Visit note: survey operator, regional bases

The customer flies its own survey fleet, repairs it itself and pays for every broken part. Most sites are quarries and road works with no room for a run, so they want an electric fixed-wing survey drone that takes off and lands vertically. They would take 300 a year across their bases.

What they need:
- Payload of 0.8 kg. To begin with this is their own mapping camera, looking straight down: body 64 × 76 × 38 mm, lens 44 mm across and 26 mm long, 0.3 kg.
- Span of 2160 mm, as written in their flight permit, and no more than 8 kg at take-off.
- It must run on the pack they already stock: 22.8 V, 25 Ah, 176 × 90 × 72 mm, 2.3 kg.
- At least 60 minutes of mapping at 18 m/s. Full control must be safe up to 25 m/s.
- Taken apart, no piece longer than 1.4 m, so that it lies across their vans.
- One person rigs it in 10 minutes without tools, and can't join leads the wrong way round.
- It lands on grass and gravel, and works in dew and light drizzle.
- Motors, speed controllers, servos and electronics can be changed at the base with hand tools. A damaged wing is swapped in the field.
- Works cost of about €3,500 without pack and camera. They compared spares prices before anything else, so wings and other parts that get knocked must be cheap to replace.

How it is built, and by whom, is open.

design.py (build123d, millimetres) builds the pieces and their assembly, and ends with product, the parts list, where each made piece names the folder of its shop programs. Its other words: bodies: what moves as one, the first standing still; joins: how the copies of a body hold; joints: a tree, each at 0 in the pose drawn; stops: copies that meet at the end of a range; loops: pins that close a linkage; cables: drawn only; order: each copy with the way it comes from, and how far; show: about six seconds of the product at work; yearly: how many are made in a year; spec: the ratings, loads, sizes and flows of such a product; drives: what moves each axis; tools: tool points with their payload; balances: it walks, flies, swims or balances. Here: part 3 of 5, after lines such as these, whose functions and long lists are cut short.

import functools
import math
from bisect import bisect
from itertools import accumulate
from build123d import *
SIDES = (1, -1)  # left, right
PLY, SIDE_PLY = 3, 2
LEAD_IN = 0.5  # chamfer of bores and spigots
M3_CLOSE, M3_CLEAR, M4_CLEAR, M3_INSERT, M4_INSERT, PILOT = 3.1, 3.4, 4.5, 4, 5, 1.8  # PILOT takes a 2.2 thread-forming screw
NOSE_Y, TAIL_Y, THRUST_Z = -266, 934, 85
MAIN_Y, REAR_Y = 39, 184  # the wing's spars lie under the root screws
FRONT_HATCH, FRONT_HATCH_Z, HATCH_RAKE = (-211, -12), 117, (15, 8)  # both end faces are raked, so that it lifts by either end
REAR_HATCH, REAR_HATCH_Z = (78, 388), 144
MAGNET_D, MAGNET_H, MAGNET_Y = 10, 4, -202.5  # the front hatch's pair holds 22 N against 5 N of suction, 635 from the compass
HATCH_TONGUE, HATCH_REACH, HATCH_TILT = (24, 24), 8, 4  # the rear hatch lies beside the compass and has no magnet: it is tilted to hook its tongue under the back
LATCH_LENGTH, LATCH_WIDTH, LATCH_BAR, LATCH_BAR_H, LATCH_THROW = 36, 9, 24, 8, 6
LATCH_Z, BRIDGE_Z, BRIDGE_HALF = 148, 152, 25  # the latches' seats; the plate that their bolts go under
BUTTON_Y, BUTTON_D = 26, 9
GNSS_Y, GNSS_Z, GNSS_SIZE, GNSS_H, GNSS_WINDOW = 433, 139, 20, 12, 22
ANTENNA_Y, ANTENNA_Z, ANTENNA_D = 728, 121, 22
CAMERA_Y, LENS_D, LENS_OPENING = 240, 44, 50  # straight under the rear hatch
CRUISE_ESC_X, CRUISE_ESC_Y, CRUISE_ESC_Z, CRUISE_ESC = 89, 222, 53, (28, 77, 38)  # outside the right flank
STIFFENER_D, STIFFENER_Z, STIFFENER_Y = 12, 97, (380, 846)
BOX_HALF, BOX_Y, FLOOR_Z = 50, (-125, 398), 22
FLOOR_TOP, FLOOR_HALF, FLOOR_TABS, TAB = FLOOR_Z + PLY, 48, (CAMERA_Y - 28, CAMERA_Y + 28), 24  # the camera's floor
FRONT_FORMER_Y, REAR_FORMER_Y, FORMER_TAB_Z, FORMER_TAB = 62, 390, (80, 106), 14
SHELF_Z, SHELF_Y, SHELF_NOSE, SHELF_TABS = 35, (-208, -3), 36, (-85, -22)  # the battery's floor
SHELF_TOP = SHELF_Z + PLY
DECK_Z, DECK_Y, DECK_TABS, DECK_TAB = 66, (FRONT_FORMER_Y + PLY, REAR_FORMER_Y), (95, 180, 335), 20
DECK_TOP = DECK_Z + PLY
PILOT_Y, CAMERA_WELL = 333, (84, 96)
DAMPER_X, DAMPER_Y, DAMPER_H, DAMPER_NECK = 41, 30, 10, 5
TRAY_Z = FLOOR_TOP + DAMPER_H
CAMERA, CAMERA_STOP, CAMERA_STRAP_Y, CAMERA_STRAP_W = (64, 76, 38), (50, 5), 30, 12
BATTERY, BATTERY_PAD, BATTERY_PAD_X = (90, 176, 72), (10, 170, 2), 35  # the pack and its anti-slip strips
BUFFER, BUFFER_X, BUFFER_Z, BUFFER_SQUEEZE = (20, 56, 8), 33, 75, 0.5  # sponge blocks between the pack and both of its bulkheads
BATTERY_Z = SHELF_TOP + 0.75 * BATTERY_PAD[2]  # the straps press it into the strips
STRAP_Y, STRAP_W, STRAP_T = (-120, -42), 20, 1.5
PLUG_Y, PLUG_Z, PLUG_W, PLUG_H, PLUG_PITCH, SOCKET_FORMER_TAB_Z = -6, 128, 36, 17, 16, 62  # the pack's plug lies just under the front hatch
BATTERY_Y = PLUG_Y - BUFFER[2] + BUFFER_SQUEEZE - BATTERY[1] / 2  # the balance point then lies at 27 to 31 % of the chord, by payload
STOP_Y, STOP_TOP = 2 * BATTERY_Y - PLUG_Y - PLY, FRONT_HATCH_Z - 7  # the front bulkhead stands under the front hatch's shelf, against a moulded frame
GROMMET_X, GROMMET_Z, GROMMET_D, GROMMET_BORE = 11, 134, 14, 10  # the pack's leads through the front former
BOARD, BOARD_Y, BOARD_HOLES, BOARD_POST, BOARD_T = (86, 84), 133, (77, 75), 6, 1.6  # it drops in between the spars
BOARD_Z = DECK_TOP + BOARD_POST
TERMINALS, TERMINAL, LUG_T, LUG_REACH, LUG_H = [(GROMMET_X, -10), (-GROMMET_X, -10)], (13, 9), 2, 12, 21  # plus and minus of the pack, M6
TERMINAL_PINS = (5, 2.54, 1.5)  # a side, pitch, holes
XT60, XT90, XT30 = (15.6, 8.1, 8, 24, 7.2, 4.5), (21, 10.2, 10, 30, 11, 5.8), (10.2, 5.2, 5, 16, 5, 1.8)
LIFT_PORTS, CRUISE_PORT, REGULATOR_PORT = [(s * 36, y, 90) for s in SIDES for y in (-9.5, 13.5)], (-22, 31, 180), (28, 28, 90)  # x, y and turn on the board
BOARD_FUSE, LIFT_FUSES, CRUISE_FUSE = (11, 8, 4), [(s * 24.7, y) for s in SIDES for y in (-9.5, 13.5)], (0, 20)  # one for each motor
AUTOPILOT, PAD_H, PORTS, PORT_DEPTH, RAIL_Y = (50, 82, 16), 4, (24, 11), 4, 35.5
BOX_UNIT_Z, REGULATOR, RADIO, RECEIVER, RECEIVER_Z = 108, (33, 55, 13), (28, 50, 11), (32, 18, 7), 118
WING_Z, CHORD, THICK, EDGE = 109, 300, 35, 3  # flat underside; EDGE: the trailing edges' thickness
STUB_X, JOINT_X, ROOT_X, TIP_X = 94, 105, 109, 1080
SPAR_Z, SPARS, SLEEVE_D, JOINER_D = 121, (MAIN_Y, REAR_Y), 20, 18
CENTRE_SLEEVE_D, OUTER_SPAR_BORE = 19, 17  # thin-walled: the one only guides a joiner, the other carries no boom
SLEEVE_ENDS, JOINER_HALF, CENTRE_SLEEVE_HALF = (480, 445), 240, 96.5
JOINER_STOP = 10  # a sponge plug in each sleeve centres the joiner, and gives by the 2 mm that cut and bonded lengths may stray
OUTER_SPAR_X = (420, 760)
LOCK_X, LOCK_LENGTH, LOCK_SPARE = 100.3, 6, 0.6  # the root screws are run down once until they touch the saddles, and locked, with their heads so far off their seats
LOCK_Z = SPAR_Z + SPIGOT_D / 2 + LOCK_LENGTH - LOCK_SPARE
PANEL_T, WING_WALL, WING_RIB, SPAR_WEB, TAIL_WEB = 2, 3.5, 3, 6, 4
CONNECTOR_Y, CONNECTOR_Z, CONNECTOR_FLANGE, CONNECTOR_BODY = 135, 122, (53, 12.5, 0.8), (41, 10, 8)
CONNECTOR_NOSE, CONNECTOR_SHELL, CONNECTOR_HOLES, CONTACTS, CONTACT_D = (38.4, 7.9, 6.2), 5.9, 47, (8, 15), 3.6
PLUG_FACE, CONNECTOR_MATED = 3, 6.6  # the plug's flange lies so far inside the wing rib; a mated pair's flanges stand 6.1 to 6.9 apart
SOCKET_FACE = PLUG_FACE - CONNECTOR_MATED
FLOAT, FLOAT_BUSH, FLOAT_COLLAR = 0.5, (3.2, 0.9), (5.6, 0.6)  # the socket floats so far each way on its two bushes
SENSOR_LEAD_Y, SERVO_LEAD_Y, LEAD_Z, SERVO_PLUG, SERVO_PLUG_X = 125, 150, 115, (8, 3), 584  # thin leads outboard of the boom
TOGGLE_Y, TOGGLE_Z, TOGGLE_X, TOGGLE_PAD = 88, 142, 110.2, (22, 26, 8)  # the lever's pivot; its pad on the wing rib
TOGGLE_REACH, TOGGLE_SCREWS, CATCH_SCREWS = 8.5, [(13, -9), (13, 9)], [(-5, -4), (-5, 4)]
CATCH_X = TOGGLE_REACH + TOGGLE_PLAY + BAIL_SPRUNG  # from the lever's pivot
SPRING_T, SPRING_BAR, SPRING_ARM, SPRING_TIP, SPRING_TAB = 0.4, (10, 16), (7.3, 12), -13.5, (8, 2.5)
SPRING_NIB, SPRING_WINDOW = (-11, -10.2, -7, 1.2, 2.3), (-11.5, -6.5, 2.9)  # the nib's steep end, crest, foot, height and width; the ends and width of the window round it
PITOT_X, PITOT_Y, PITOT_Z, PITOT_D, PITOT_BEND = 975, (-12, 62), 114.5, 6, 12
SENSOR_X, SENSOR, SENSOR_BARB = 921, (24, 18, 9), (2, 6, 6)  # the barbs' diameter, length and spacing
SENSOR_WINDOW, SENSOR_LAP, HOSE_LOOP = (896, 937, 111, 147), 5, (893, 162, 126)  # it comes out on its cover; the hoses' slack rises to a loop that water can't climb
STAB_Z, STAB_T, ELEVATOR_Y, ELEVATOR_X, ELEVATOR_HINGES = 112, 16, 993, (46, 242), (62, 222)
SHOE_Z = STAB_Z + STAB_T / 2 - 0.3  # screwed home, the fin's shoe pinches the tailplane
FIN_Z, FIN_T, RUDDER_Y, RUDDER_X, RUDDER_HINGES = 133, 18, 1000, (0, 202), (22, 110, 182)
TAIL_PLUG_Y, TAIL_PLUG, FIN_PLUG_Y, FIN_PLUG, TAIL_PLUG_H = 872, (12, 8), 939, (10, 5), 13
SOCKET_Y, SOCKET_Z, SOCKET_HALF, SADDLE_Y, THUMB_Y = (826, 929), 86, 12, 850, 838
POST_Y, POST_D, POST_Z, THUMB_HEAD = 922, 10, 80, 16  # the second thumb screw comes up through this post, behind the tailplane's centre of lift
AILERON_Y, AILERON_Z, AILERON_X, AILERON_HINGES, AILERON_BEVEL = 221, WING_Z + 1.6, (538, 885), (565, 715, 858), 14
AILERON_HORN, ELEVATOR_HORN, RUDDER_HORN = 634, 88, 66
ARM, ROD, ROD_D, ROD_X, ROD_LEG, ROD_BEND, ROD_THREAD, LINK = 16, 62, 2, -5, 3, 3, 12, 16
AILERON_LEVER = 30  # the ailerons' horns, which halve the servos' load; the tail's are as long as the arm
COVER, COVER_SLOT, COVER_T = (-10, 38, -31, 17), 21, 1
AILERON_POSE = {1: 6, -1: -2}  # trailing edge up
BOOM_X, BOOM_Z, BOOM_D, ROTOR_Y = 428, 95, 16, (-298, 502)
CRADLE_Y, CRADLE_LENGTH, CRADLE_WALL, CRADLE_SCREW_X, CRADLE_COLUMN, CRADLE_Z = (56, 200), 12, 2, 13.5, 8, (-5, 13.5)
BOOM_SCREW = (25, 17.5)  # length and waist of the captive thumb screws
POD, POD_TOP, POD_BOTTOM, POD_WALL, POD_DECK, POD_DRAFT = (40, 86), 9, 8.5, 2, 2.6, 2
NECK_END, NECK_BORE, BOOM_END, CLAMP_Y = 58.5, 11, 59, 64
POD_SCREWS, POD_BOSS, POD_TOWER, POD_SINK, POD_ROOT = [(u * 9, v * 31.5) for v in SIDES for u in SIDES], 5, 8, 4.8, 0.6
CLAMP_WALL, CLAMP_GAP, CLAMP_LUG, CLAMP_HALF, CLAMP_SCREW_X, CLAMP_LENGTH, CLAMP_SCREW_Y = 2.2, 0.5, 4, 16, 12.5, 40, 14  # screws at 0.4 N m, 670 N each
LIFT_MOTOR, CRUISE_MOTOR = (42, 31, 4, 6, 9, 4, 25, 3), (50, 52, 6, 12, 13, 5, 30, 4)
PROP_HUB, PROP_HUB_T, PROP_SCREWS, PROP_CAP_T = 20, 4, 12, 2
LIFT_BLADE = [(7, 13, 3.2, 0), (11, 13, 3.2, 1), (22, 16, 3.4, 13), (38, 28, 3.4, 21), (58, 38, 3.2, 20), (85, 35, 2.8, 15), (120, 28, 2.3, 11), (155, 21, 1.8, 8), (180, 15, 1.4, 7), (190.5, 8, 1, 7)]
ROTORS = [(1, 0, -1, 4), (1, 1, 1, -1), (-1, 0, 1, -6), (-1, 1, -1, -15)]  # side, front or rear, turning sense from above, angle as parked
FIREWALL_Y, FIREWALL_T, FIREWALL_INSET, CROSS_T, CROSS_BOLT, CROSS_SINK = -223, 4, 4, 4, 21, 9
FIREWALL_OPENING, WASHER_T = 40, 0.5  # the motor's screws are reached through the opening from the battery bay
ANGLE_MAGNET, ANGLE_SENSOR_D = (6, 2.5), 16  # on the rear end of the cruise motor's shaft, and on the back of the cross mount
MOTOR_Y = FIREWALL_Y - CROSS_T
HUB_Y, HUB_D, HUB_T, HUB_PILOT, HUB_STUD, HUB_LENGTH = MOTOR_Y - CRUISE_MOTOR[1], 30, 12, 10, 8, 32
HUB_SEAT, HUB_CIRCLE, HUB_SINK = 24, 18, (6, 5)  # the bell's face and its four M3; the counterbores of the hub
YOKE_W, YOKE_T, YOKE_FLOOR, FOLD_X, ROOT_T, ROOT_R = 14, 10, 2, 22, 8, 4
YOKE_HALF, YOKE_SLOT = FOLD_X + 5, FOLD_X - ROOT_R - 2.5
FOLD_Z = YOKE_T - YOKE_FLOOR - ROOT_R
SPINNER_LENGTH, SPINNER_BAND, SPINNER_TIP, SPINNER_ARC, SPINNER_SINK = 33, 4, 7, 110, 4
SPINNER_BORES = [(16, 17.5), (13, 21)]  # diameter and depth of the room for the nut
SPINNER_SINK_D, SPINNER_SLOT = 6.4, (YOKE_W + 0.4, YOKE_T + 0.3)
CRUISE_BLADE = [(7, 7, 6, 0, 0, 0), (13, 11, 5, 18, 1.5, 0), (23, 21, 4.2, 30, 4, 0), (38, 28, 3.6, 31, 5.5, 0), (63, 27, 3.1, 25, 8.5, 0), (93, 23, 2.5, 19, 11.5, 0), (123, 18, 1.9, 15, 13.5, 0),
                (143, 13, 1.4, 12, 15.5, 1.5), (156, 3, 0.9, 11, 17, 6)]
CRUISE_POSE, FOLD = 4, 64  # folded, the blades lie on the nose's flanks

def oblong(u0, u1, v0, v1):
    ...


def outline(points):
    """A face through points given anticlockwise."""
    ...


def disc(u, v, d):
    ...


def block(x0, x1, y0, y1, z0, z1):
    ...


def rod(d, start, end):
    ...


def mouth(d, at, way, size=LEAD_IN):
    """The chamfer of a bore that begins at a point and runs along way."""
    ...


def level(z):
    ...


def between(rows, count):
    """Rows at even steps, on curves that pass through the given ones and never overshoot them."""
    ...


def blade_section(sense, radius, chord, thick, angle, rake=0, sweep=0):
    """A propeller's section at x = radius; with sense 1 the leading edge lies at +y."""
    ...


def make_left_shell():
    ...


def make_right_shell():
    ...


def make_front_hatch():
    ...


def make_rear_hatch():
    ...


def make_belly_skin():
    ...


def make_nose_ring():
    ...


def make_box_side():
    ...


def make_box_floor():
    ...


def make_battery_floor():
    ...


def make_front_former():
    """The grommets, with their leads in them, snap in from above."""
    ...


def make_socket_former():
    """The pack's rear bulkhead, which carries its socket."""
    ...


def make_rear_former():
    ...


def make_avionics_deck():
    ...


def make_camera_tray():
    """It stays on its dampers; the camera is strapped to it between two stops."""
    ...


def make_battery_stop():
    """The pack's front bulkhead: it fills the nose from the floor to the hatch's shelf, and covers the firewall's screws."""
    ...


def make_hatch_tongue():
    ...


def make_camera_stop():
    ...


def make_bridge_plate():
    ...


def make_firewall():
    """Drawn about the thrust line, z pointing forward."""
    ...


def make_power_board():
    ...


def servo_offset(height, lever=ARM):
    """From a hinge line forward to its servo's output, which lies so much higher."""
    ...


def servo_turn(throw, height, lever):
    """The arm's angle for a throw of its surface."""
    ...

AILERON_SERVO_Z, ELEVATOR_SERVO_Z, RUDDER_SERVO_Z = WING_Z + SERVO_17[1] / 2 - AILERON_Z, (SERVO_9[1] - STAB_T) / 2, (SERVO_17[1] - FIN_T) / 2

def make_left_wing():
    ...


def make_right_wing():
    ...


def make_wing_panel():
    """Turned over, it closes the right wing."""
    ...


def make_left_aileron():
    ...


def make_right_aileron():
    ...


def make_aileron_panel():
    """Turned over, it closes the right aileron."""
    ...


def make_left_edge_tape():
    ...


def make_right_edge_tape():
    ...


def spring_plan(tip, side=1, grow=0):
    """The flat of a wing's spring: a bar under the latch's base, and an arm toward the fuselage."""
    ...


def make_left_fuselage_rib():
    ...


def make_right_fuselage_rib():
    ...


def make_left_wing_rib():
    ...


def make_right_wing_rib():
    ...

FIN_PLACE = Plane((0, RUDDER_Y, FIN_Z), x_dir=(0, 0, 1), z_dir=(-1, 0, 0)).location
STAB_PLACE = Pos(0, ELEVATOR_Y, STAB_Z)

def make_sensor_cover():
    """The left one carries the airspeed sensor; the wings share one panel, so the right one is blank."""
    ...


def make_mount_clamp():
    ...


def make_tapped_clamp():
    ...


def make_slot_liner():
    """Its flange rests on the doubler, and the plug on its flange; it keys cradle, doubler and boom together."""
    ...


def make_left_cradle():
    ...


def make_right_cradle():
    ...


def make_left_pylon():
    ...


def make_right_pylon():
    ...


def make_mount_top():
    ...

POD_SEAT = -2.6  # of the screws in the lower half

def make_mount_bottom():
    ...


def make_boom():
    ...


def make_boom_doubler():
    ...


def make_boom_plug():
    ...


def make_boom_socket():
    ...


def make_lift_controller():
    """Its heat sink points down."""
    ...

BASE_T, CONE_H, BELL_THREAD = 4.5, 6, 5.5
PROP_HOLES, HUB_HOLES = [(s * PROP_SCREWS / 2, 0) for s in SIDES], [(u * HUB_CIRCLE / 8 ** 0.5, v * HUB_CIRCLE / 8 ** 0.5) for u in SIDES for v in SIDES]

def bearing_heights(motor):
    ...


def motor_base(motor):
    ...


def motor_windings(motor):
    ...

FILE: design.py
def motor_bell(motor, seat, holes):
    can, high, shaft, beyond, bearing, *_ = motor
    r, shoulder = can / 2, high - CONE_H
    with BuildPart() as bell:
        with BuildSketch(Plane.XZ):
            Polygon((0, 1), (shaft / 2 + 1.2, 1), (shaft / 2 + 1.2, 1.9), (shaft / 2, 1.9), (shaft / 2, shoulder - 0.9), (shaft / 2 + 1, shoulder - 0.9), (shaft / 2 + 1, shoulder), (seat / 2 - 0.5, shoulder), (seat / 2 - 0.5, high - 2.5),
                    (r - 3, shoulder + 1), (r - 1.3, shoulder - 1), (r - 1.3, BASE_T + 1), (r, BASE_T + 1), (r, shoulder + 1.5), (r - 3, shoulder + 4), (seat / 2, high), (shaft / 2 - 0.01, high), (shaft / 2 - 0.01, high + beyond), (0, high + beyond), align=None)
        revolve(axis=Axis.Z)
        with BuildSketch(level(shoulder - 0.5)):  # cooling windows
            with PolarLocations(r - 5.5, 6, 30):
                RectangleRounded(8, 0.55 * r, 2.5)
        extrude(amount=CONE_H + 1, mode=Mode.SUBTRACT)
        with BuildSketch(level(BASE_T + 3)):  # magnets
            with PolarLocations(r - 2, 14):
                Rectangle(2, 0.3 * r)
        extrude(amount=shoulder - BASE_T - 5)
        for x, y in holes:
            extrude(level(high) * disc(x, y, 3), -BELL_THREAD, mode=Mode.SUBTRACT)
    return bell.part


def motor_bearing(motor):
    _, _, shaft, _, bearing, wide, *_ = motor
    with BuildPart() as rings:
        extrude(disc(0, 0, bearing), wide)
        Hole(shaft / 2 + 0.02)
    return rings.part


def lift_propeller(sense):
    with BuildPart() as propeller:
        extrude(disc(0, 0, PROP_HUB), PROP_HUB_T)
        blade = Pos(0, 0, PROP_HUB_T / 2) * Solid.make_loft([blade_section(sense, *row) for row in between(LIFT_BLADE, 28)])
        with PolarLocations(0, 2):
            add(blade)
        Hole(LIFT_MOTOR[2] / 2 + 0.03)
        with GridLocations(PROP_SCREWS, 0, 2, 1):
            Hole(1.6)
    return propeller.part


def make_propeller_cap():
    with BuildPart() as cap:
        with BuildSketch():
            Circle(PROP_HUB / 2)
            Circle(LIFT_MOTOR[2] / 2 + 0.15, mode=Mode.SUBTRACT)
            with GridLocations(PROP_SCREWS, 0, 2, 1):
                Circle(1.6, mode=Mode.SUBTRACT)
        extrude(amount=PROP_CAP_T)
    return cap.part


def make_angle_sensor():
    """Its chip looks at the magnet on the motor's shaft."""
    with BuildPart() as sensor:
        extrude(disc(0, 0, ANGLE_SENSOR_D), -BOARD_T)
        extrude(oblong(-2.5, 2.5, -2, 2), 1.3)
    return sensor.part


def make_cross_mount():
    with BuildPart() as cross:
        with BuildSketch():
            for angle in (45, -45):
                SlotCenterToCenter(2 * math.hypot(CROSS_BOLT, CROSS_BOLT), 11, rotation=angle)
                SlotCenterToCenter(CRUISE_MOTOR[6], 17, rotation=angle)
            Circle(5, mode=Mode.SUBTRACT)
            with GridLocations(2 * CROSS_BOLT, 2 * CROSS_BOLT, 2, 2):
                Circle(M3_CLEAR / 2, mode=Mode.SUBTRACT)
        extrude(amount=CROSS_T)
        with Locations(Rot(180, 0, 0)):
            with PolarLocations(CRUISE_MOTOR[6] / 2, 4, 45):
                CounterSinkHole(M4_CLEAR / 2, CROSS_SINK / 2, counter_sink_angle=90)
    return cross.part


HUB_SHOULDER, HUB_BORE, HUB_PLAY = HUB_T + YOKE_T - 3, CRUISE_MOTOR[3] + 1, 0.03
DRIVE_PIN_X, DRIVE_PIN_D, DRIVE_PIN_HOLE, DRIVE_PIN_Z = 10, 3, 3.3, (1.5, 21.5)  # captive between motor and spinner
DRIVE_PINS = [(s * DRIVE_PIN_X, 0) for s in SIDES]  # opposite each other, for the rotor's balance
STUD_NOSE_D, STUD_NOSE, HUB_TAPPED, M3_CORE = 6, 4, 14, 2.5  # the stud's plain nose centres the spinner
HUB_END = HUB_LENGTH + STUD_NOSE
SPINNER_SEAT = HUB_END + 1 - HUB_T  # depth of the reamed seat for that nose
FORK_R, BLADE_PIN_HOLE, BLADE_PIN_SHANK = 2.2, M3_CLOSE, 12.5  # the bolt is plain through the root and both gaps


def make_propeller_hub():
    """Bolted to the bell's face; the shaft only centres it."""
    with BuildPart() as hub:
        with BuildSketch(Plane.XZ) as section:
            r, pilot, stud, bore = HUB_D / 2, (HUB_PILOT - HUB_PLAY) / 2, HUB_STUD / 2, CRUISE_MOTOR[2] / 2
            nose, core, tapped = (STUD_NOSE_D - HUB_PLAY) / 2, M3_CORE / 2, HUB_END - HUB_TAPPED
            Polygon((bore, 0), (r, 0), (r, HUB_T), (pilot, HUB_T), (pilot, HUB_SHOULDER), (stud, HUB_SHOULDER), (stud, HUB_LENGTH), (nose, HUB_LENGTH), (nose, HUB_END),  # M8 outside, M3 inside
                    (1.5, HUB_END), (1.5, tapped), (core, tapped), (core, HUB_BORE + 0.6 * (bore - core)), (bore, HUB_BORE), align=None)
            chamfer([v for v in section.vertices() if (round(v.X, 3), round(v.Y, 3)) in ((bore, 0), (round(pilot, 3), HUB_SHOULDER), (stud, HUB_LENGTH), (round(nose, 3), HUB_END))], LEAD_IN)
        revolve(axis=Axis.Z)
        with Locations(*[(x, y, HUB_T) for x, y in HUB_HOLES]):
            CounterBoreHole(M3_CLEAR / 2, HUB_SINK[0] / 2, HUB_SINK[1])
        extrude([disc(x, y, DRIVE_PIN_D) for x, y in DRIVE_PINS], HUB_T, mode=Mode.SUBTRACT)
    return hub.part


def make_yoke():
    with BuildPart() as yoke:
        with BuildSketch(Plane.XZ) as side:
            add(oblong(-YOKE_HALF, YOKE_HALF, 0, YOKE_T))
            fillet(side.vertices().group_by(Axis.Y)[0], ROOT_R)
        extrude(amount=YOKE_W / 2, both=True)
        Hole(HUB_PILOT / 2)
        add(mouth(HUB_PILOT, (0, 0, 0), (0, 0, 1)), mode=Mode.SUBTRACT)
        extrude([disc(x, y, DRIVE_PIN_HOLE) for x, y in DRIVE_PINS], YOKE_T, mode=Mode.SUBTRACT)
        with BuildSketch():  # the forks, whose floors stop the open blades
            with GridLocations(2 * (YOKE_SLOT + 10), 0, 2, 1):
                RectangleRounded(20, ROOT_T + 0.2, FORK_R)
        extrude(amount=YOKE_T - YOKE_FLOOR, mode=Mode.SUBTRACT)
        for s in SIDES:
            extrude(Plane.XZ * disc(s * FOLD_X, FOLD_Z, BLADE_PIN_HOLE), YOKE_W, both=True, mode=Mode.SUBTRACT)
    return yoke.part


def make_spinner():
    with BuildPart() as spinner:
        with BuildSketch(Plane.XZ):
            with BuildLine():
                r, tip, sink, hole, seat = HUB_D / 2, SPINNER_TIP / 2, SPINNER_LENGTH - SPINNER_SINK, M3_CLEAR / 2, STUD_NOSE_D / 2
                Polyline((tip, SPINNER_LENGTH), (SPINNER_SINK_D / 2, SPINNER_LENGTH), (SPINNER_SINK_D / 2, sink), (hole, sink), (hole, SPINNER_SEAT + 0.6 * (seat - hole)),
                         (seat, SPINNER_SEAT), (seat, 0), (r, 0), (r, SPINNER_BAND))
                RadiusArc((r, SPINNER_BAND), (tip, SPINNER_LENGTH), -SPINNER_ARC)
            make_face()
        revolve(axis=Axis.Z)
        for d, depth in SPINNER_BORES:
            extrude(disc(0, 0, d), depth, mode=Mode.SUBTRACT)
        extrude(oblong(-HUB_D, HUB_D, -SPINNER_SLOT[0] / 2, SPINNER_SLOT[0] / 2), SPINNER_SLOT[1], mode=Mode.SUBTRACT)
    return spinner.part


def make_cruise_blade():
    """Drawn about its pin, which lies along y."""
    with BuildPart() as blade:
        with BuildSketch(Plane.XZ):
            Circle(ROOT_R - 0.05)
            add(oblong(1, 9, -ROOT_R + 0.05, ROOT_R))
            Circle(1.55, mode=Mode.SUBTRACT)
        extrude(amount=ROOT_T / 2, both=True)
        add(Solid.make_loft([blade_section(-1, *row) for row in between(CRUISE_BLADE, 26)]))
    return blade.part


# ======== Bought fittings and electronics ========

def tube(d, bore, length):
    with BuildPart() as stock:
        extrude(disc(0, 0, d), length)
        if bore:
            Hole(bore / 2)
    return stock.part


def case(wide, long, high, corner=2):
    """A unit in a plain case, standing on z = 0."""
    with BuildPart() as unit:
        with BuildSketch():
            RectangleRounded(wide, long, corner)
        extrude(amount=high)
    return unit.part


def finned(wide, long, high, fins):
    """A speed controller: its case, with a heat sink on top."""
    with BuildPart() as unit:
        add(case(wide, long, high))
        with BuildSketch(level(high)):
            with GridLocations(wide / fins, 0, fins - 1, 1):
                Rectangle(wide / fins / 2, 0.6 * long)
        extrude(amount=-high / 4, mode=Mode.SUBTRACT)
    return unit.part


def make_battery():
    with BuildPart() as pack:
        add(case(*BATTERY, 5))
        fillet(pack.edges().group_by(Axis.Z)[-1], 3)
    return pack.part


def strap(wide, high, width):
    """Round a thing that stands on z = 0, and the plywood under it."""
    with BuildPart() as loop:
        with BuildSketch(Plane.XZ):
            with Locations((0, (high - PLY) / 2)):
                RectangleRounded(wide + 2 * STRAP_T, high + PLY + 2 * STRAP_T, STRAP_T + 0.5)
                RectangleRounded(wide, high + PLY, 0.5, mode=Mode.SUBTRACT)
        extrude(amount=width / 2, both=True)
    return loop.part


def keyed(wide, high, key):
    """A connector's section, with two corners cut off at -x so that it mates one way only."""
    x, y = wide / 2, high / 2
    return outline([(x, -y), (x, y), (key - x, y), (-x, y - key), (-x, key - y), (key - x, -y)])


def make_battery_socket():
    with BuildPart() as socket:
        add(block(-PLUG_W / 2, PLUG_W / 2, -4, 14, -PLUG_H / 2, PLUG_H / 2))
        add(block(-PLUG_W / 2 - 4, PLUG_W / 2 + 4, -2, 0, -PLUG_H / 2 - 2, PLUG_H / 2 + 2))
        extrude(Plane.XZ.offset(4) * keyed(PLUG_W - 2.4, PLUG_H - 2.4, 4), -11, mode=Mode.SUBTRACT)
    return socket.part


def make_battery_plug():
    with BuildPart() as plug:
        add(block(-PLUG_W / 2, PLUG_W / 2, -20, -4, -PLUG_H / 2, PLUG_H / 2))
        extrude(Plane.XZ.offset(4) * keyed(PLUG_W - 2.38, PLUG_H - 2.38, 4), -10.5)  # a friction fit
    return plug.part


def board_socket(kind):
    long, wide, high, _, pitch, hole = kind
    with BuildPart() as socket:
        extrude(keyed(long, wide, wide / 3), high)
        extrude(keyed(long - 1.6, wide - 1.6, wide / 3), 2 * high)
        for s in SIDES:
            extrude(disc(s * pitch / 2, 0, hole - 0.2), -BOARD_T - 1)
    return socket.part


def board_plug(kind):
    long, wide, high, mated, _, _ = kind
    with BuildPart() as plug:
        extrude(level(high) * keyed(long, wide, wide / 3), mated - high)
        extrude(level(high) * keyed(long - 1.62, wide - 1.62, wide / 3), high + 0.3, mode=Mode.SUBTRACT)  # a friction fit
    return plug.part


def make_terminal():
    (wide, high), (count, pitch, hole) = TERMINAL, TERMINAL_PINS
    with BuildPart() as terminal:
        add(case(wide, wide, high, 0.5))
        Hole(3)  # M6
        extrude(oblong(-wide / 2 + 1, wide / 2 - 1, -wide / 2 + 1, wide / 2 - 1), 0.5)
        with BuildSketch():
            with GridLocations(pitch, pitch, count, count):
                Circle(hole / 2 - 0.1)
        extrude(amount=-BOARD_T - 1)
    return terminal.part


def make_lug():
    """Bent up at a right angle, with its barrel toward -y."""
    with BuildPart() as lug:
        extrude(disc(0, 0, 12), LUG_T)
        extrude(oblong(-6, 6, -LUG_REACH - LUG_T / 2, 0), LUG_T)
        extrude(oblong(-6, 6, -LUG_REACH - LUG_T / 2, LUG_T / 2 - LUG_REACH), 8)
        extrude(level(7) * disc(0, -LUG_REACH, 8.5), LUG_H - 7)
        extrude(disc(0, 0, 6.4), LUG_T, mode=Mode.SUBTRACT)
    return lug.part


def make_grommet():
    with BuildPart() as grommet:
        for z in (-2, PLY):
            extrude(level(z) * disc(0, 0, GROMMET_D + 4), 2)
        fillet(grommet.edges().filter_by(GeomType.CIRCLE), 0.8)
        extrude(disc(0, 0, GROMMET_D), PLY)
        extrude(disc(0, 0, GROMMET_BORE), 2 * PLY, both=True, mode=Mode.SUBTRACT)
        fillet(grommet.edges(Select.LAST).filter_by(GeomType.CIRCLE), 0.4)
    return grommet.part


def make_standoff():
    flats, stud, undercut = 5.5, 6, 0.75
    with BuildPart() as standoff:
        extrude(disc(0, 0, 1.18 * flats), BOARD_POST)
        chamfer(standoff.edges().filter_by(GeomType.CIRCLE), 0.08 * flats)
        with BuildSketch():
            RegularPolygon(flats / 2, 6, major_radius=False, rotation=30)
        extrude(amount=BOARD_POST, mode=Mode.INTERSECT)
        extrude(level(BOARD_POST) * disc(0, 0, 3), -4.5, mode=Mode.SUBTRACT)
        extrude(disc(0, 0, 2.35), -undercut)
        extrude(level(-undercut) * disc(0, 0, 3), undercut - stud)
        chamfer(standoff.edges().group_by(Axis.Z)[0], 0.3)
    return standoff.part

def make_camera():
    with BuildPart() as camera:
        add(case(*CAMERA, 5))
        extrude(disc(0, 0, LENS_D), -26)
        extrude(level(-26) * disc(0, 0, LENS_D - 10), 2, mode=Mode.SUBTRACT)
    return camera.part


def make_damper():
    with BuildPart() as ball:
        with BuildSketch(Plane.XZ):
            with BuildLine():
                neck, top = DAMPER_NECK / 2, DAMPER_H + PLY
                Polyline((4, DAMPER_H), (neck, DAMPER_H), (neck, top), (3.5, top), (2.2, top + 1.5), (1.2, top + 1.5), (1.2, -PLY - 1.5), (2.2, -PLY - 1.5), (3.5, -PLY), (neck, -PLY), (neck, 0), (4, 0))
                ThreePointArc((4, 0), (5.5, DAMPER_H / 2), (4, DAMPER_H))
            make_face()
        revolve(axis=Axis.Z)
    return ball.part


def make_mount_foot():
    with BuildPart() as foot:
        extrude(disc(0, 0, 14), -4, taper=15)
    return foot.part


def make_autopilot():
    wide, long, high = AUTOPILOT
    with BuildPart() as unit:
        add(case(wide, long, high, 6))
        with BuildSketch(level(high)):  # keyed sockets
            with GridLocations(*PORTS, 2, 6):
                Rectangle(13, 4.5)
            with Locations((0, RAIL_Y)):
                Rectangle(32, 6)  # the tail's servo rail
        extrude(amount=-PORT_DEPTH, mode=Mode.SUBTRACT)
    return unit.part


def make_arming_button():
    with BuildPart() as button:
        extrude(disc(0, 0, BUTTON_D + 1), 2)
        extrude(disc(0, 0, BUTTON_D - 1), -10)
        extrude(disc(0, 0, BUTTON_D - 2), 5)
    return button.part


def make_latch_housing():
    """The hatch's end is y = 0, and the bolt points to +y."""
    with BuildPart() as housing:
        extrude(oblong(-LATCH_WIDTH / 2, LATCH_WIDTH / 2, -LATCH_LENGTH - 1, -1), 8)
        add(rod(3.1, (0, 0, 2.5), (0, -LATCH_LENGTH + 1, 2.5)), mode=Mode.SUBTRACT)
        extrude(level(2.5) * oblong(-1.1, 1.1, -7 - LATCH_THROW - 2, -5), 8, mode=Mode.SUBTRACT)
    return housing.part


def make_latch_bolt():
    with BuildPart() as bolt:
        add(rod(3, (0, LATCH_THROW - 1, 2.5), (0, -18, 2.5)))
        chamfer(bolt.edges().sort_by(Axis.Y)[-1], 1)  # draws the hatch down
        extrude(level(2.5) * oblong(-1, 1, -9, -5), 6)
        extrude(level(8.2) * oblong(-LATCH_BAR / 2, LATCH_BAR / 2, -9, -5), LATCH_BAR_H)
    return bolt.part


TOGGLE_T, TOGGLE_PIVOT, BAIL_D, BAIL_Z, BAIL_X = 0.8, 4.8, 1.4, 3.6, 3.5


def make_toggle_base():
    with BuildPart() as base:
        extrude(oblong(-2.5, 17, -3, 3), TOGGLE_T)
        with BuildSketch():
            with Locations((TOGGLE_SCREWS[0][0], 0)):
                SlotOverall(24, 6, rotation=90)
            with Locations(*TOGGLE_SCREWS):
                Circle(1.2, mode=Mode.SUBTRACT)
        extrude(amount=TOGGLE_T)
        for s in SIDES:
            add(block(-2, 2, s * 3, s * (3 - TOGGLE_T), 0, TOGGLE_PIVOT + 1.3))
        add(rod(1.6, (0, -4, TOGGLE_PIVOT), (0, 4, TOGGLE_PIVOT)))
    return base.part


def make_toggle_lever():
    """Shut, the bail's pivot lies under the line of pull, past dead centre, and the lever's heel rests on the base."""
    with BuildPart() as lever:
        extrude(Plane.XZ * outline([(-2.2, 2.2), (11, TOGGLE_T), (13, TOGGLE_T), (16, 5.6), (20, 6.8), (20, 7.6), (-2.2, 7.2)]), 3.9, both=True)
        add(block(-3, 17, -3.1, 3.1, 0, 6.4), mode=Mode.SUBTRACT)
        extrude(Plane.XZ * disc(0, TOGGLE_PIVOT, 1.7), 5, both=True, mode=Mode.SUBTRACT)
        extrude(Plane.XZ * disc(BAIL_X, BAIL_Z, BAIL_D + 0.1), 5, both=True, mode=Mode.SUBTRACT)
    return lever.part


def make_toggle_bail():
    bar = -TOGGLE_REACH - BAIL_D / 2
    with BuildPart() as bail:
        with BuildLine():
            path = FilletPolyline((BAIL_X, -2.5, BAIL_Z), (BAIL_X, -5.4, BAIL_Z), (bar, -5.4, BAIL_Z), (bar, 5.4, BAIL_Z), (BAIL_X, 5.4, BAIL_Z), (BAIL_X, 2.5, BAIL_Z), radius=1.3)
        sweep(Plane.XZ.offset(2.5) * disc(BAIL_X, BAIL_Z, BAIL_D), path)
    return bail.part


def make_toggle_catch():
    """The bail bears on the hook at x = 0."""
    with BuildPart() as catch:
        with BuildSketch():
            add(oblong(-7.4, TOGGLE_T, -7, 7))
            with Locations(*CATCH_SCREWS):
                Circle(1.2, mode=Mode.SUBTRACT)
        extrude(amount=TOGGLE_T)
        extrude(Plane.XZ * outline([(0, 0), (TOGGLE_T, 0), (TOGGLE_T, 4.8), (-0.6, 6), (-1.2, 5.4), (0, 4.4)]), 3, both=True)
    return catch.part


def make_wing_spring():
    """Its window snaps over the nib on the fuselage's rib; a fingertip under the tab's lip lifts it off."""
    (tall, lip), (start, end, wide), middle = SPRING_TAB, SPRING_WINDOW, sum(SPRING_ARM) / 2
    with BuildPart() as spring:
        with BuildSketch(Plane.XZ):
            with BuildLine():
                FilletPolyline((SPRING_BAR[1] + 1, -SPRING_T / 2), (SPRING_TIP, -SPRING_T / 2), (SPRING_TIP, tall), (SPRING_TIP - lip, tall), radius=0.8)
            trace(line_width=SPRING_T)
        extrude(amount=SPRING_ARM[1] + 1, both=True)
        extrude(level(-1) * spring_plan(SPRING_TIP - lip - 1), tall + 2, mode=Mode.INTERSECT)
        extrude([disc(x, y, 2.4) for x, y in TOGGLE_SCREWS], 1, both=True, mode=Mode.SUBTRACT)
        extrude(oblong(start, end, middle - wide / 2, middle + wide / 2), 1, both=True, mode=Mode.SUBTRACT)
    return spring.part


def d_shape(grow=0):
    """The section of the socket's nose, larger all round by grow."""
    wide, high, _ = CONNECTOR_NOSE
    with BuildSketch() as shape:
        Trapezoid(wide + 2 * grow, high + 2 * grow, 80, rotation=180)
        fillet(shape.vertices(), 2 + grow)
    return shape.face()


def contacts(face):
    return [Plane.YZ.offset(face) * disc(s * y, 0, CONTACT_D) for s in SIDES for y in CONTACTS]


def connector_back(face, way, hole):
    """The flange of a D-sub half, with its front at x = face, and the body that lies along way from it."""
    (wide, high, thick), (body_wide, body_high, long) = CONNECTOR_FLANGE, CONNECTOR_BODY
    with BuildPart() as half:
        with BuildSketch(Plane.YZ.offset(face)):
            RectangleRounded(wide, high, 1)
            with GridLocations(CONNECTOR_HOLES, 0, 2, 1):
                Circle(hole / 2, mode=Mode.SUBTRACT)
        extrude(amount=way * thick)
        with BuildSketch(Plane.YZ.offset(face + way * thick)):
            RectangleRounded(body_wide, body_high, 2)
        extrude(amount=way * long)
    return half.part


def make_root_socket():
    nose = CONNECTOR_NOSE[2]
    with BuildPart() as socket:
        add(connector_back(SOCKET_FACE, -1, FLOAT_BUSH[0] + 2 * FLOAT))
        extrude(Plane.YZ.offset(SOCKET_FACE) * d_shape(), nose, dir=(1, 0, 0))
        chamfer(socket.faces().sort_by(Axis.X)[-1].edges(), LEAD_IN)
        extrude(contacts(SOCKET_FACE), nose, mode=Mode.SUBTRACT)
    return socket.part


def make_float_bush():
    """Its screw clamps the bush, and leaves the socket's flange free under the collar."""
    (d, long), (collar, thick) = FLOAT_BUSH, FLOAT_COLLAR
    with BuildPart() as bush:
        extrude(disc(0, 0, d), long)
        extrude(level(long) * disc(0, 0, collar), thick)
        Hole(1.2)
    return bush.part


def make_root_plug():
    with BuildPart() as plug:
        add(connector_back(PLUG_FACE, 1, M3_CLOSE))
        extrude(Plane.YZ.offset(PLUG_FACE) * d_shape(0.65), CONNECTOR_SHELL, dir=(-1, 0, 0))
        extrude(Plane.YZ.offset(PLUG_FACE) * d_shape(0.25), CONNECTOR_SHELL, dir=(-1, 0, 0), mode=Mode.SUBTRACT)
        extrude(contacts(PLUG_FACE), 1 - CONNECTOR_SHELL)
    return plug.part


def servo_plug(wide, long, body):
    """Its nose points to -z."""
    with BuildPart() as plug:
        extrude(oblong(-wide / 2, wide / 2, -long / 2, long / 2), body)
        extrude(keyed(wide - 1.4, long - 1.4, long / 5), -6)
    return plug.part


def servo_receptacle(wide, long, body, play=0.1):
    with BuildPart() as receptacle:
        extrude(oblong(-wide / 2, wide / 2, -long / 2, long / 2), -body)
        extrude(keyed(wide - 1.4 + 2 * play, long - 1.4 + 2 * play, long / 5), -6.3, mode=Mode.SUBTRACT)
    return receptacle.part


SENSOR_SOCKET = Pos(-SENSOR[0] / 2, 0, LEAD_Z - WING_Z) * Rot(0, -90, 0) * Rot(0, 0, 90)


def make_airspeed_sensor():
    """Two hose barbs point aft, and a keyed socket inboard."""
    (d, long, spacing), (wide, high), back, z = SENSOR_BARB, SERVO_PLUG, SENSOR[1] / 2, LEAD_Z - WING_Z
    with BuildPart() as sensor:
        add(case(*SENSOR))
        add([rod(d, (s * spacing / 2, back, z), (s * spacing / 2, back + long, z)) for s in SIDES])
        extrude(SENSOR_SOCKET * keyed(wide - 1.42, high - 1.42, high / 5), -6.3, mode=Mode.SUBTRACT)  # a friction fit
    return sensor.part


def make_pitot():
    long = PITOT_Y[1] - PITOT_Y[0]
    with BuildPart() as probe:
        with BuildSketch(Plane.XZ):
            Polygon((0.5, 0), (PITOT_D / 2, 0), (PITOT_D / 2, long - 26), (2, long - 22), (2, long - 2), (1, long), (0.5, long), align=None)
        revolve(axis=Axis.Z)
    return probe.part


def screw(d, length, head, high, dome=0.0, socket=0.0):
    """Bears on z = 0, with its shank toward -z; the head's top edge is rounded by dome."""
    with BuildPart() as part:
        extrude(disc(0, 0, head), high)
        if dome:
            fillet(part.edges().sort_by(Axis.Z)[-1], dome)
        extrude(disc(0, 0, d), -length)
        with BuildSketch(level(high)):
            if socket:
                RegularPolygon(socket / 2, 6, major_radius=False)
            else:
                Rectangle(0.55 * head, 0.14 * head)
                Rectangle(0.14 * head, 0.55 * head)
        extrude(amount=-0.55 * high, mode=Mode.SUBTRACT)
    return part.part


def cap_screw(length):
    return screw(3, length, 5.5, 3, 0.3, 2.5)  # ISO 4762 M3


def button_screw(d, length):
    return screw(d, length, 1.9 * d, 0.55 * d, 0.47 * d, {3: 2, 4: 2.5, 6: 4}[d])  # ISO 7380


def make_countersunk_screw():
    with BuildPart() as part:  # ISO 10642 M4 x 8
        with BuildSketch(Plane.XZ):
            Polygon((0, 0), (0, -8), (2, -8), (2, -2.48), (4.48, 0), align=None)
        revolve(axis=Axis.Z)
        with BuildSketch():
            RegularPolygon(1.25, 6, major_radius=False)
        extrude(amount=-1.8, mode=Mode.SUBTRACT)
    return part.part


def thumb_screw(d, length, head, high, collar, waist=0):
    """A captive one is waisted, under the thread's core, for that length below its head."""
    with BuildPart() as part:
        extrude(level(collar) * disc(0, 0, head), high)
        with BuildSketch(level(collar)):
            with PolarLocations(head / 2, 20):
                Circle(0.45)
        extrude(amount=high, mode=Mode.SUBTRACT)
        extrude(disc(0, 0, 2 * d), collar + high)
        extrude(disc(0, 0, 0.75 * d), -length)
        extrude(level(-length) * disc(0, 0, d), length - waist)
    return part.part


def nut(d, flats, high, collar=0.0):
    with BuildPart() as part:
        with BuildSketch():
            RegularPolygon(flats / 2, 6, major_radius=False)
        extrude(amount=high)
        if collar:
            extrude(disc(0, 0, 0.94 * flats), high + collar)
        Hole(d / 2)
    return part.part


# ======== Places ========

OVER = Rot(180, 0, 0)
ALONG_X, FORWARD = Rot(0, 90, 0), Rot(90, 0, 0)  # turn z to +x and to -y
HERE = Location()


def grid(dx, dy):
    return [Pos(u * dx / 2, v * dy / 2) for u in SIDES for v in SIDES]


def handed(side):
    """Turns what was drawn for the left toward the right, about y."""
    return Rot(0, 90 - 90 * side, 0)


PODS = [Pos(side * BOOM_X, ROTOR_Y[end], BOOM_Z) * Rot(0, 0, 180 * end) for side, end, _, _ in ROTORS]
LIFT_MOTORS = [pod * Pos(0, 0, POD_TOP) for pod in PODS]
LIFT_BELLS = [motor * Rot(0, 0, rotor[3]) for motor, rotor in zip(LIFT_MOTORS, ROTORS)]
LIFT_PROPS = [bell * Pos(0, 0, LIFT_MOTOR[1]) for bell in LIFT_BELLS]
CLAMPS = [pod * Pos(0, CLAMP_Y, 0) for pod in PODS]
BOOMS = [Pos(side * BOOM_X, 0, BOOM_Z) for side in SIDES]
BOOM_SCREWS = [boom * Pos(s * CRADLE_SCREW_X, y, 0) for boom in BOOMS for y in CRADLE_Y for s in SIDES]
CRUISE = Pos(0, MOTOR_Y, THRUST_Z) * FORWARD
HUB = Pos(0, HUB_Y, THRUST_Z) * FORWARD * Rot(0, 0, CRUISE_POSE)
BLADES = [HUB * Rot(0, 0, turn) * Pos(FOLD_X, 0, HUB_T + FOLD_Z) for turn in (0, 180)]
TOGGLES = [Pos(side * TOGGLE_X, TOGGLE_Y, TOGGLE_Z) * Rot(0, 0, 90 - 90 * side) for side in SIDES]
CATCHES = [toggle * Pos(-CATCH_X, 0, 0) for toggle in TOGGLES]
LOCKS = [Pos(side * LOCK_X, y, LOCK_Z) for side in SIDES for y in SPARS]
ROOTS = [Pos(side * JOINT_X, CONNECTOR_Y, CONNECTOR_Z) * Rot(0, 0, 90 - 90 * side) for side in SIDES]
FLOAT_BUSHES = [root * Pos(SOCKET_FACE - CONNECTOR_FLANGE[2], s * CONNECTOR_HOLES / 2) * ALONG_X for root in ROOTS for s in SIDES]
BUFFERS = [Pos(s * BUFFER_X, y, BUFFER_Z) * FORWARD for y in (STOP_Y + PLY + BUFFER[2], PLUG_Y) for s in SIDES]
SENSOR_AT = Pos(SENSOR_X, SENSOR_LEAD_Y, WING_Z)
LATCHES = [Pos(0, FRONT_HATCH[1], LATCH_Z), Pos(0, REAR_HATCH[0], LATCH_Z) * Rot(0, 0, 180)]
CAMERA_AT, BOARD_AT, BOARD_TOP = Pos(0, CAMERA_Y, 0), Pos(0, BOARD_Y, 0), Pos(0, BOARD_Y, BOARD_Z + BOARD_T)
LIFT_SOCKETS, CRUISE_SOCKETS, REGULATOR_SOCKETS = ([BOARD_TOP * Pos(x, y) * Rot(0, 0, turn) for x, y, turn in ports] for ports in (LIFT_PORTS, [CRUISE_PORT], [REGULATOR_PORT]))
LUGS = [BOARD_TOP * Pos(x, y, TERMINAL[1]) for x, y in TERMINALS]
SERVO_PLUGS = [Pos(s * SERVO_PLUG_X, SERVO_LEAD_Y, LEAD_Z) * handed(s) * ALONG_X * Rot(0, 0, 90) for s in SIDES]
TAIL_PLUG_AT, FIN_PLUG_AT = Pos(0, TAIL_PLUG_Y, STAB_Z - STAB_T / 2), Pos(0, FIN_PLUG_Y, SHOE_Z)

# name, hinge line with x along it, horn, its length, hinges, servo's height, the way its case lies, skin, pose, range about neutral
SURFACES = [*((f"{name} aileron", Pos(0, AILERON_Y, AILERON_Z), s * AILERON_HORN, AILERON_LEVER, [s * x for x in AILERON_HINGES], AILERON_SERVO_Z, -s, WING_Z - AILERON_Z, AILERON_POSE[s], (-28, 22))
              for s, name in zip(SIDES, ("left", "right"))),
            ("rudder", FIN_PLACE, RUDDER_HORN, ARM, RUDDER_HINGES, RUDDER_SERVO_Z, -1, -FIN_T / 2, 0, (-25, 25)),
            *((f"{name} elevator", STAB_PLACE, s * ELEVATOR_HORN, ARM, [s * x for x in ELEVATOR_HINGES], ELEVATOR_SERVO_Z, -s, -STAB_T / 2, 0, (-22, 22)) for s, name in zip(SIDES, ("left", "right")))]
SERVOS, ARMS, COVERS, HORNS, RODS, LEAVES, FLAPS = ([] for _ in range(7))
for _, line, horn_x, lever, hinges, height, way, skin_z, pose, _ in SURFACES:
    output, turn = line * Pos(horn_x, -servo_offset(height, lever), height), servo_turn(pose, height, lever)
    drop = height + lever * math.cos(math.radians(pose)) - ARM * math.cos(math.radians(turn))
    SERVOS.append(output * handed(way))
    ARMS.append(output * Rot(turn, 0, 0) * Rot(0, 0, 90 - 90 * way))
    COVERS.append(output * Pos(0, 0, skin_z - height - COVER_T / 2) * handed(way) * Pos(0, 0, -COVER_T / 2))
    HORNS.append(line * Pos(horn_x, 0, 0) * Rot(pose, 0, 0))
    RODS.append(output * Rot(turn, 0, 0) * Pos(0, 0, -ARM) * Rot(-turn - math.degrees(math.asin(drop / ROD)), 0, 0) * handed(way))
    LEAVES += [line * Pos(x, 0, 0) for x in hinges]
    FLAPS += [line * Pos(x, 0, 0) * Rot(pose, 0, 0) for x in hinges]
BALLS = [place * Pos(ROD_X, ROD, 0) for place in RODS]
AILERONS = {s: Pos(0, AILERON_Y, AILERON_Z) * Rot(AILERON_POSE[s], 0, 0) * Pos(0, -AILERON_Y, -AILERON_Z) for s in SIDES}


def copies(part, places):
    return [place * part for place in places]


if __name__ == "__main__":
    tapping_screw = screw(2.2, 6.5, 4.2, 1.8, 0.8)
    assembly = Compound(children=[
        HERE * make_left_shell(),  # Left shell-1
        HERE * make_right_shell(),  # Right shell-1
        HERE * make_front_hatch(),  # Front hatch-1
        HERE * make_rear_hatch(),  # Rear hatch-1
        HERE * make_belly_skin(),  # Belly skin-1
        Pos(0, NOSE_Y, THRUST_Z) * FORWARD * make_nose_ring(),  # Nose ring-1
        *copies(tube(MAGNET_D, 0, MAGNET_H), [Pos(0, MAGNET_Y, FRONT_HATCH_Z - down) for down in (MAGNET_H, 0)]),  # Magnet
        Pos(0, REAR_HATCH[1] + HATCH_REACH - HATCH_TONGUE[1] / 2, REAR_HATCH_Z - PLY) * make_hatch_tongue(),  # Hatch tongue-1
        *copies(make_latch_housing(), LATCHES),  # Hatch latch
        *copies(make_latch_bolt(), LATCHES),  # Hatch bolt
        Pos(0, 0, BRIDGE_Z) * make_bridge_plate(),  # Bridge plate-1
        *copies(make_box_side(), [Plane.YZ.offset(x).location for x in (BOX_HALF, -BOX_HALF - SIDE_PLY)]),  # Box side
        Pos(0, 0, FLOOR_Z) * make_box_floor(),  # Box floor-1
        Pos(0, 0, SHELF_Z) * make_battery_floor(),  # Battery floor-1
        Pos(0, STOP_Y + PLY, 0) * FORWARD * make_battery_stop(),  # Battery stop-1
        *copies(case(*BUFFER), BUFFERS),  # Battery buffer
        *copies(case(*BATTERY_PAD, 1), [Pos(s * BATTERY_PAD_X, BATTERY_Y, SHELF_TOP) for s in SIDES]),  # Battery pad
        Pos(0, FRONT_FORMER_Y + PLY, 0) * FORWARD * make_front_former(),  # Front former-1
        *copies(make_grommet(), [Pos(s * GROMMET_X, FRONT_FORMER_Y + PLY, GROMMET_Z) * FORWARD for s in SIDES]),  # Grommet
        Pos(0, PLUG_Y + PLY, 0) * FORWARD * make_socket_former(),  # Socket former-1
        Pos(0, REAR_FORMER_Y + PLY, 0) * FORWARD * make_rear_former(),  # Rear former-1
        Pos(0, 0, DECK_Z) * make_avionics_deck(),  # Avionics deck-1
        Pos(0, CAMERA_Y, TRAY_Z) * make_camera_tray(),  # Camera tray-1
        *copies(make_camera_stop(), [CAMERA_AT * Rot(0, 0, turn) * Pos(0, CAMERA[1] / 2 + 0.3, TRAY_Z + PLY) for turn in (0, 180)]),  # Camera stop
        Pos(0, FIREWALL_Y + FIREWALL_T, THRUST_Z) * FORWARD * make_firewall(),  # Firewall-1
        Pos(0, STIFFENER_Y[1], STIFFENER_Z) * FORWARD * tube(STIFFENER_D, STIFFENER_D - 2, STIFFENER_Y[1] - STIFFENER_Y[0]),  # Stiffener-1
        Pos(-CENTRE_SLEEVE_HALF, MAIN_Y, SPAR_Z) * ALONG_X * tube(CENTRE_SLEEVE_D, JOINER_D + 0.1, 2 * CENTRE_SLEEVE_HALF),  # Main centre sleeve-1
        Pos(-CENTRE_SLEEVE_HALF, REAR_Y, SPAR_Z) * ALONG_X * tube(CENTRE_SLEEVE_D, JOINER_D + 0.1, 2 * CENTRE_SLEEVE_HALF),  # Rear centre sleeve-1
        Pos(-JOINER_HALF, MAIN_Y, SPAR_Z) * ALONG_X * tube(JOINER_D, JOINER_D - 2, 2 * JOINER_HALF),  # Main joiner-1
        Pos(-JOINER_HALF, REAR_Y, SPAR_Z) * ALONG_X * tube(JOINER_D, JOINER_D - 2, 2 * JOINER_HALF),  # Rear joiner-1
        HERE * make_left_fuselage_rib(),  # Left fuselage rib-1
        HERE * make_right_fuselage_rib(),  # Right fuselage rib-1
        *copies(tube(M4_INSERT, 4, -6), [Pos(0, THUMB_Y, SHOE_Z), Pos(0, POST_Y, SHOE_Z) * OVER]),  # Insert
        *copies(button_screw(4, LOCK_LENGTH), [at * Pos(0, 0, LOCK_SPARE) for at in LOCKS]),  # Root screw
        *copies(make_root_socket(), ROOTS),  # Root socket
        *copies(make_float_bush(), FLOAT_BUSHES),  # Float bush
        *copies(tapping_screw, [at * Pos(0, 0, FLOAT_BUSH[1] + FLOAT_COLLAR[1]) for at in FLOAT_BUSHES]),  # Socket screw
        *copies(make_toggle_catch(), CATCHES),  # Wing catch

        Pos(0, BATTERY_Y, BATTERY_Z) * make_battery(),  # Battery-1
        *copies(strap(BATTERY[0], BATTERY_Z - SHELF_TOP + BATTERY[2], STRAP_W), [Pos(0, y, SHELF_TOP) for y in STRAP_Y]),  # Battery strap
        Pos(0, PLUG_Y, PLUG_Z) * make_battery_socket(),  # Battery socket-1
        Pos(0, PLUG_Y, PLUG_Z) * make_battery_plug(),  # Battery plug-1
        Pos(0, BOARD_Y, BOARD_Z) * make_power_board(),  # Power board-1
        *copies(make_terminal(), [BOARD_TOP * Pos(*at) for at in TERMINALS]),  # Pack terminal
        *copies(make_lug(), LUGS),  # Pack lug
        *copies(button_screw(6, 10), [at * Pos(0, 0, LUG_T) for at in LUGS]),  # Terminal screw
        *copies(board_socket(XT60), LIFT_SOCKETS),  # Lift socket
        *copies(board_plug(XT60), LIFT_SOCKETS),  # Lift plug
        CRUISE_SOCKETS[0] * board_socket(XT90),  # Cruise socket-1
        CRUISE_SOCKETS[0] * board_plug(XT90),  # Cruise plug-1
        REGULATOR_SOCKETS[0] * board_socket(XT30),  # Regulator socket-1
        REGULATOR_SOCKETS[0] * board_plug(XT30),  # Regulator plug-1
        *copies(case(*BOARD_FUSE, 0.5), [BOARD_TOP * Pos(*at) for at in LIFT_FUSES]),  # Lift fuse
        BOARD_TOP * Pos(*CRUISE_FUSE) * case(*BOARD_FUSE, 0.5),  # Cruise fuse-1
        *copies(make_standoff(), [BOARD_AT * at * Pos(0, 0, DECK_TOP) for at in grid(*BOARD_HOLES)]),  # Board spacer
        *copies(cap_screw(5), [BOARD_AT * at * Pos(0, 0, BOARD_Z + BOARD_T) for at in grid(*BOARD_HOLES)]),  # Board screw
        *copies(nut(3, 5.5, 2.4), [BOARD_AT * at * Pos(0, 0, DECK_Z) * OVER for at in grid(*BOARD_HOLES)]),  # Board nut
        Pos(0, PILOT_Y, DECK_TOP) * case(AUTOPILOT[0] - 6, AUTOPILOT[1] - 12, PAD_H),  # Damping pad-1
        Pos(0, PILOT_Y, DECK_TOP + PAD_H) * make_autopilot(),  # Autopilot-1
        Pos(BOX_HALF, PILOT_Y, BOX_UNIT_Z) * handed(-1) * ALONG_X * case(*REGULATOR),  # Servo regulator-1
        Pos(-BOX_HALF, PILOT_Y, BOX_UNIT_Z) * ALONG_X * case(*RADIO),  # Link radio-1
        Pos(0, REAR_FORMER_Y, RECEIVER_Z) * FORWARD * case(*RECEIVER),  # Receiver-1
        Pos(0, GNSS_Y, GNSS_Z) * case(GNSS_SIZE, GNSS_SIZE, GNSS_H),  # Satellite receiver-1
        Pos(0, ANTENNA_Y, ANTENNA_Z) * tube(ANTENNA_D, 0, 8),  # Link antenna-1
        Pos(0, BUTTON_Y, BRIDGE_Z + PLY) * make_arming_button(),  # Arming button-1
        Pos(0, CAMERA_Y, TRAY_Z + PLY) * make_camera(),  # Camera-1
        *copies(strap(CAMERA[0], CAMERA[2], CAMERA_STRAP_W), [CAMERA_AT * Pos(0, s * CAMERA_STRAP_Y, TRAY_Z + PLY) for s in SIDES]),  # Camera strap
        *copies(make_damper(), [CAMERA_AT * at * Pos(0, 0, FLOOR_TOP) for at in grid(2 * DAMPER_X, 2 * DAMPER_Y)]),  # Camera damper
        Pos(-CRUISE_ESC_X, CRUISE_ESC_Y, CRUISE_ESC_Z) * handed(-1) * ALONG_X * finned(*CRUISE_ESC[::-1], 8),  # Cruise controller-1

        CRUISE * Pos(0, 0, -CROSS_T) * make_cross_mount(),  # Cross mount-1
        CRUISE * Pos(0, 0, -CROSS_T) * make_angle_sensor(),  # Angle sensor-1
        CRUISE * Pos(0, 0, 1 - ANGLE_MAGNET[1]) * tube(ANGLE_MAGNET[0], 0, ANGLE_MAGNET[1]),  # Angle magnet-1
        *copies(make_countersunk_screw(), [CRUISE * Rot(0, 0, 45 + 90 * k) * Pos(CRUISE_MOTOR[6] / 2, 0, -CROSS_T) * OVER for k in range(4)]),  # Cruise motor screw
        *copies(cap_screw(14), [CRUISE * at * Pos(0, 0, -CROSS_T - FIREWALL_T - WASHER_T) * OVER for at in grid(2 * CROSS_BOLT, 2 * CROSS_BOLT)]),  # Firewall screw
        *copies(tube(7, 3.2, WASHER_T), [CRUISE * at * Pos(0, 0, -CROSS_T - FIREWALL_T) * OVER for at in grid(2 * CROSS_BOLT, 2 * CROSS_BOLT)]),  # Firewall washer
        *copies(nut(3, 5.5, 2.4, 1.6), [CRUISE * at for at in grid(2 * CROSS_BOLT, 2 * CROSS_BOLT)]),  # Firewall nut
        CRUISE * motor_base(CRUISE_MOTOR),  # Cruise motor base-1
        CRUISE * motor_windings(CRUISE_MOTOR),  # Cruise motor windings-1
        *copies(motor_bearing(CRUISE_MOTOR), [CRUISE * Pos(0, 0, z) for z in bearing_heights(CRUISE_MOTOR)]),  # Cruise motor bearing
        CRUISE * Rot(0, 0, CRUISE_POSE) * motor_bell(CRUISE_MOTOR, HUB_SEAT, HUB_HOLES),  # Cruise motor bell-1
        HUB * make_propeller_hub(),  # Propeller hub-1
        *copies(cap_screw(12), [HUB * Pos(x, y, HUB_T - HUB_SINK[1]) for x, y in HUB_HOLES]),  # Hub screw
        *copies(tube(DRIVE_PIN_D, 0, DRIVE_PIN_Z[1] - DRIVE_PIN_Z[0]), [HUB * Pos(x, y, DRIVE_PIN_Z[0]) for x, y in DRIVE_PINS]),  # Drive pin
        HUB * Pos(0, 0, HUB_T) * make_yoke(),  # Yoke-1
        HUB * Pos(0, 0, HUB_T + YOKE_T) * nut(8, 13, 6.8, 2.4),  # Yoke nut-1
        *copies(make_cruise_blade(), BLADES),  # Cruise blade
        *copies(cap_screw(20), [at * Pos(0, -YOKE_W / 2, 0) * FORWARD for at in BLADES]),  # Blade pin
        *copies(nut(3, 5.5, 2.4, 1.6), [at * Pos(0, YOKE_W / 2, 0) * Rot(-90, 0, 0) for at in BLADES]),  # Blade nut
        HUB * Pos(0, 0, HUB_T) * make_spinner(),  # Spinner-1
        HUB * Pos(0, 0, HUB_T + SPINNER_LENGTH - SPINNER_SINK) * cap_screw(16),  # Spinner screw-1

        HERE * make_left_wing(),  # Left wing-1
        HERE * make_right_wing(),  # Right wing-1
        *copies(make_wing_panel(), [Pos(0, 0, WING_Z + PANEL_T * (s < 0)) * handed(s) for s in SIDES]),  # Wing panel
        HERE * make_left_edge_tape(),  # Left edge tape-1
        HERE * make_right_edge_tape(),  # Right edge tape-1
        HERE * make_left_wing_rib(),  # Left wing rib-1
        HERE * make_right_wing_rib(),  # Right wing rib-1
        *copies(tube(SLEEVE_D, JOINER_D + 0.1, SLEEVE_ENDS[0] - JOINT_X), [Pos(s * JOINT_X, MAIN_Y, SPAR_Z) * handed(s) * ALONG_X for s in SIDES]),  # Main sleeve
        *copies(tube(SLEEVE_D, JOINER_D + 0.1, SLEEVE_ENDS[1] - JOINT_X), [Pos(s * JOINT_X, REAR_Y, SPAR_Z) * handed(s) * ALONG_X for s in SIDES]),  # Rear sleeve
        *copies(tube(JOINER_D, OUTER_SPAR_BORE, OUTER_SPAR_X[1] - OUTER_SPAR_X[0]), [Pos(s * OUTER_SPAR_X[0], MAIN_Y, SPAR_Z) * handed(s) * ALONG_X for s in SIDES]),  # Outer spar
        *copies(tube(JOINER_D, 0, JOINER_STOP), [Pos(s * JOINER_HALF, MAIN_Y, SPAR_Z) * handed(s) * ALONG_X for s in SIDES]),  # Main joiner stop
        *copies(tube(JOINER_D, 0, JOINER_STOP), [Pos(s * JOINER_HALF, REAR_Y, SPAR_Z) * handed(s) * ALONG_X for s in SIDES]),  # Rear joiner stop
        *copies(make_root_plug(), ROOTS),  # Root plug
        *copies(screw(2.9, 6.5, 5.5, 2.4, 1), [root * Pos(PLUG_FACE, s * CONNECTOR_HOLES / 2) * Rot(0, -90, 0) for root in ROOTS for s in SIDES]),  # Plug screw
        *copies(make_toggle_base(), TOGGLES),  # Wing latch
        *copies(make_toggle_lever(), TOGGLES),  # Wing latch lever
        *copies(make_toggle_bail(), TOGGLES),  # Wing latch bail
        *copies(make_wing_spring(), TOGGLES),  # Wing spring
        *copies(tapping_screw, [at * Pos(x, y, TOGGLE_T) for at in TOGGLES for x, y in TOGGLE_SCREWS]),  # Latch screw
        *copies(tapping_screw, [at * Pos(x, y, TOGGLE_T) for at in CATCHES for x, y in CATCH_SCREWS]),  # Catch screw
        Pos(PITOT_X, PITOT_Y[1], PITOT_Z) * FORWARD * make_pitot(),  # Pitot-1
        SENSOR_AT * make_airspeed_sensor(),  # Airspeed sensor-1
        SENSOR_AT * SENSOR_SOCKET * servo_plug(*SERVO_PLUG, 8),  # Sensor plug-1
        *copies(make_sensor_cover(), [Pos(s * sum(SENSOR_WINDOW[:2]) / 2, sum(SENSOR_WINDOW[2:]) / 2, WING_Z - COVER_T) for s in SIDES]),  # Sensor cover
        AILERONS[1] * make_left_aileron(),  # Left aileron-1
        AILERONS[-1] * make_right_aileron(),  # Right aileron-1
        *copies(make_aileron_panel(), [AILERONS[s] * Pos(0, 0, WING_Z + PANEL_T * (s < 0)) * handed(s) for s in SIDES]),  # Aileron panel

        BOOMS[0] * make_left_pylon(),  # Left pylon-1
        BOOMS[1] * make_right_pylon(),  # Right pylon-1
        *copies(tube(M3_INSERT, 3, -6), [at * Pos(0, 0, CRADLE_Z[1]) * OVER for at in BOOM_SCREWS]),  # Pylon insert
        *copies(make_boom_socket(), BOOMS),  # Boom socket
        *copies(make_boom(), BOOMS),  # Boom
        *copies(make_boom_doubler(), BOOMS),  # Boom doubler
        BOOMS[0] * make_left_cradle(),  # Left cradle-1
        BOOMS[1] * make_right_cradle(),  # Right cradle-1
        *copies(tube(M3_INSERT, 3, -4), [at * Pos(0, 0, CRADLE_Z[0]) * OVER for at in BOOM_SCREWS]),  # Keeper insert
        *copies(tube(7, 3.2, WASHER_T), [at * Pos(0, 0, CRADLE_Z[0]) * OVER for at in BOOM_SCREWS]),  # Boom washer
        *copies(thumb_screw(3, BOOM_SCREW[0], 12, 2.5, 5, BOOM_SCREW[1]), [at * Pos(0, 0, CRADLE_Z[0] - WASHER_T) * OVER for at in BOOM_SCREWS]),  # Boom thumb screw
        *copies(make_slot_liner(), BOOMS),  # Slot liner

        *copies(make_boom_plug(), BOOMS),  # Boom plug
        *copies(make_mount_top(), PODS),  # Mount top
        *copies(make_mount_bottom(), PODS),  # Mount bottom
        *copies(tapping_screw, [at * Pos(x, y, POD_SEAT) * OVER for at in PODS for x, y in POD_SCREWS]),  # Mount screw
        *copies(make_mount_foot(), [at * Pos(0, -22, -POD_BOTTOM) for at in PODS]),  # Mount foot
        *copies(make_lift_controller(), [at * Pos(0, 0, POD_WALL - POD_BOTTOM) for at in PODS]),  # Lift controller
        *copies(make_mount_clamp(), CLAMPS),  # Mount clamp
        *copies(make_tapped_clamp(), [at * handed(-1) for at in CLAMPS]),  # Tapped clamp
        *copies(cap_screw(10), [at * hole * Pos(0, 0, CLAMP_GAP + CLAMP_LUG) for at in CLAMPS for hole in grid(2 * CLAMP_SCREW_X, 2 * CLAMP_SCREW_Y)]),  # Clamp screw
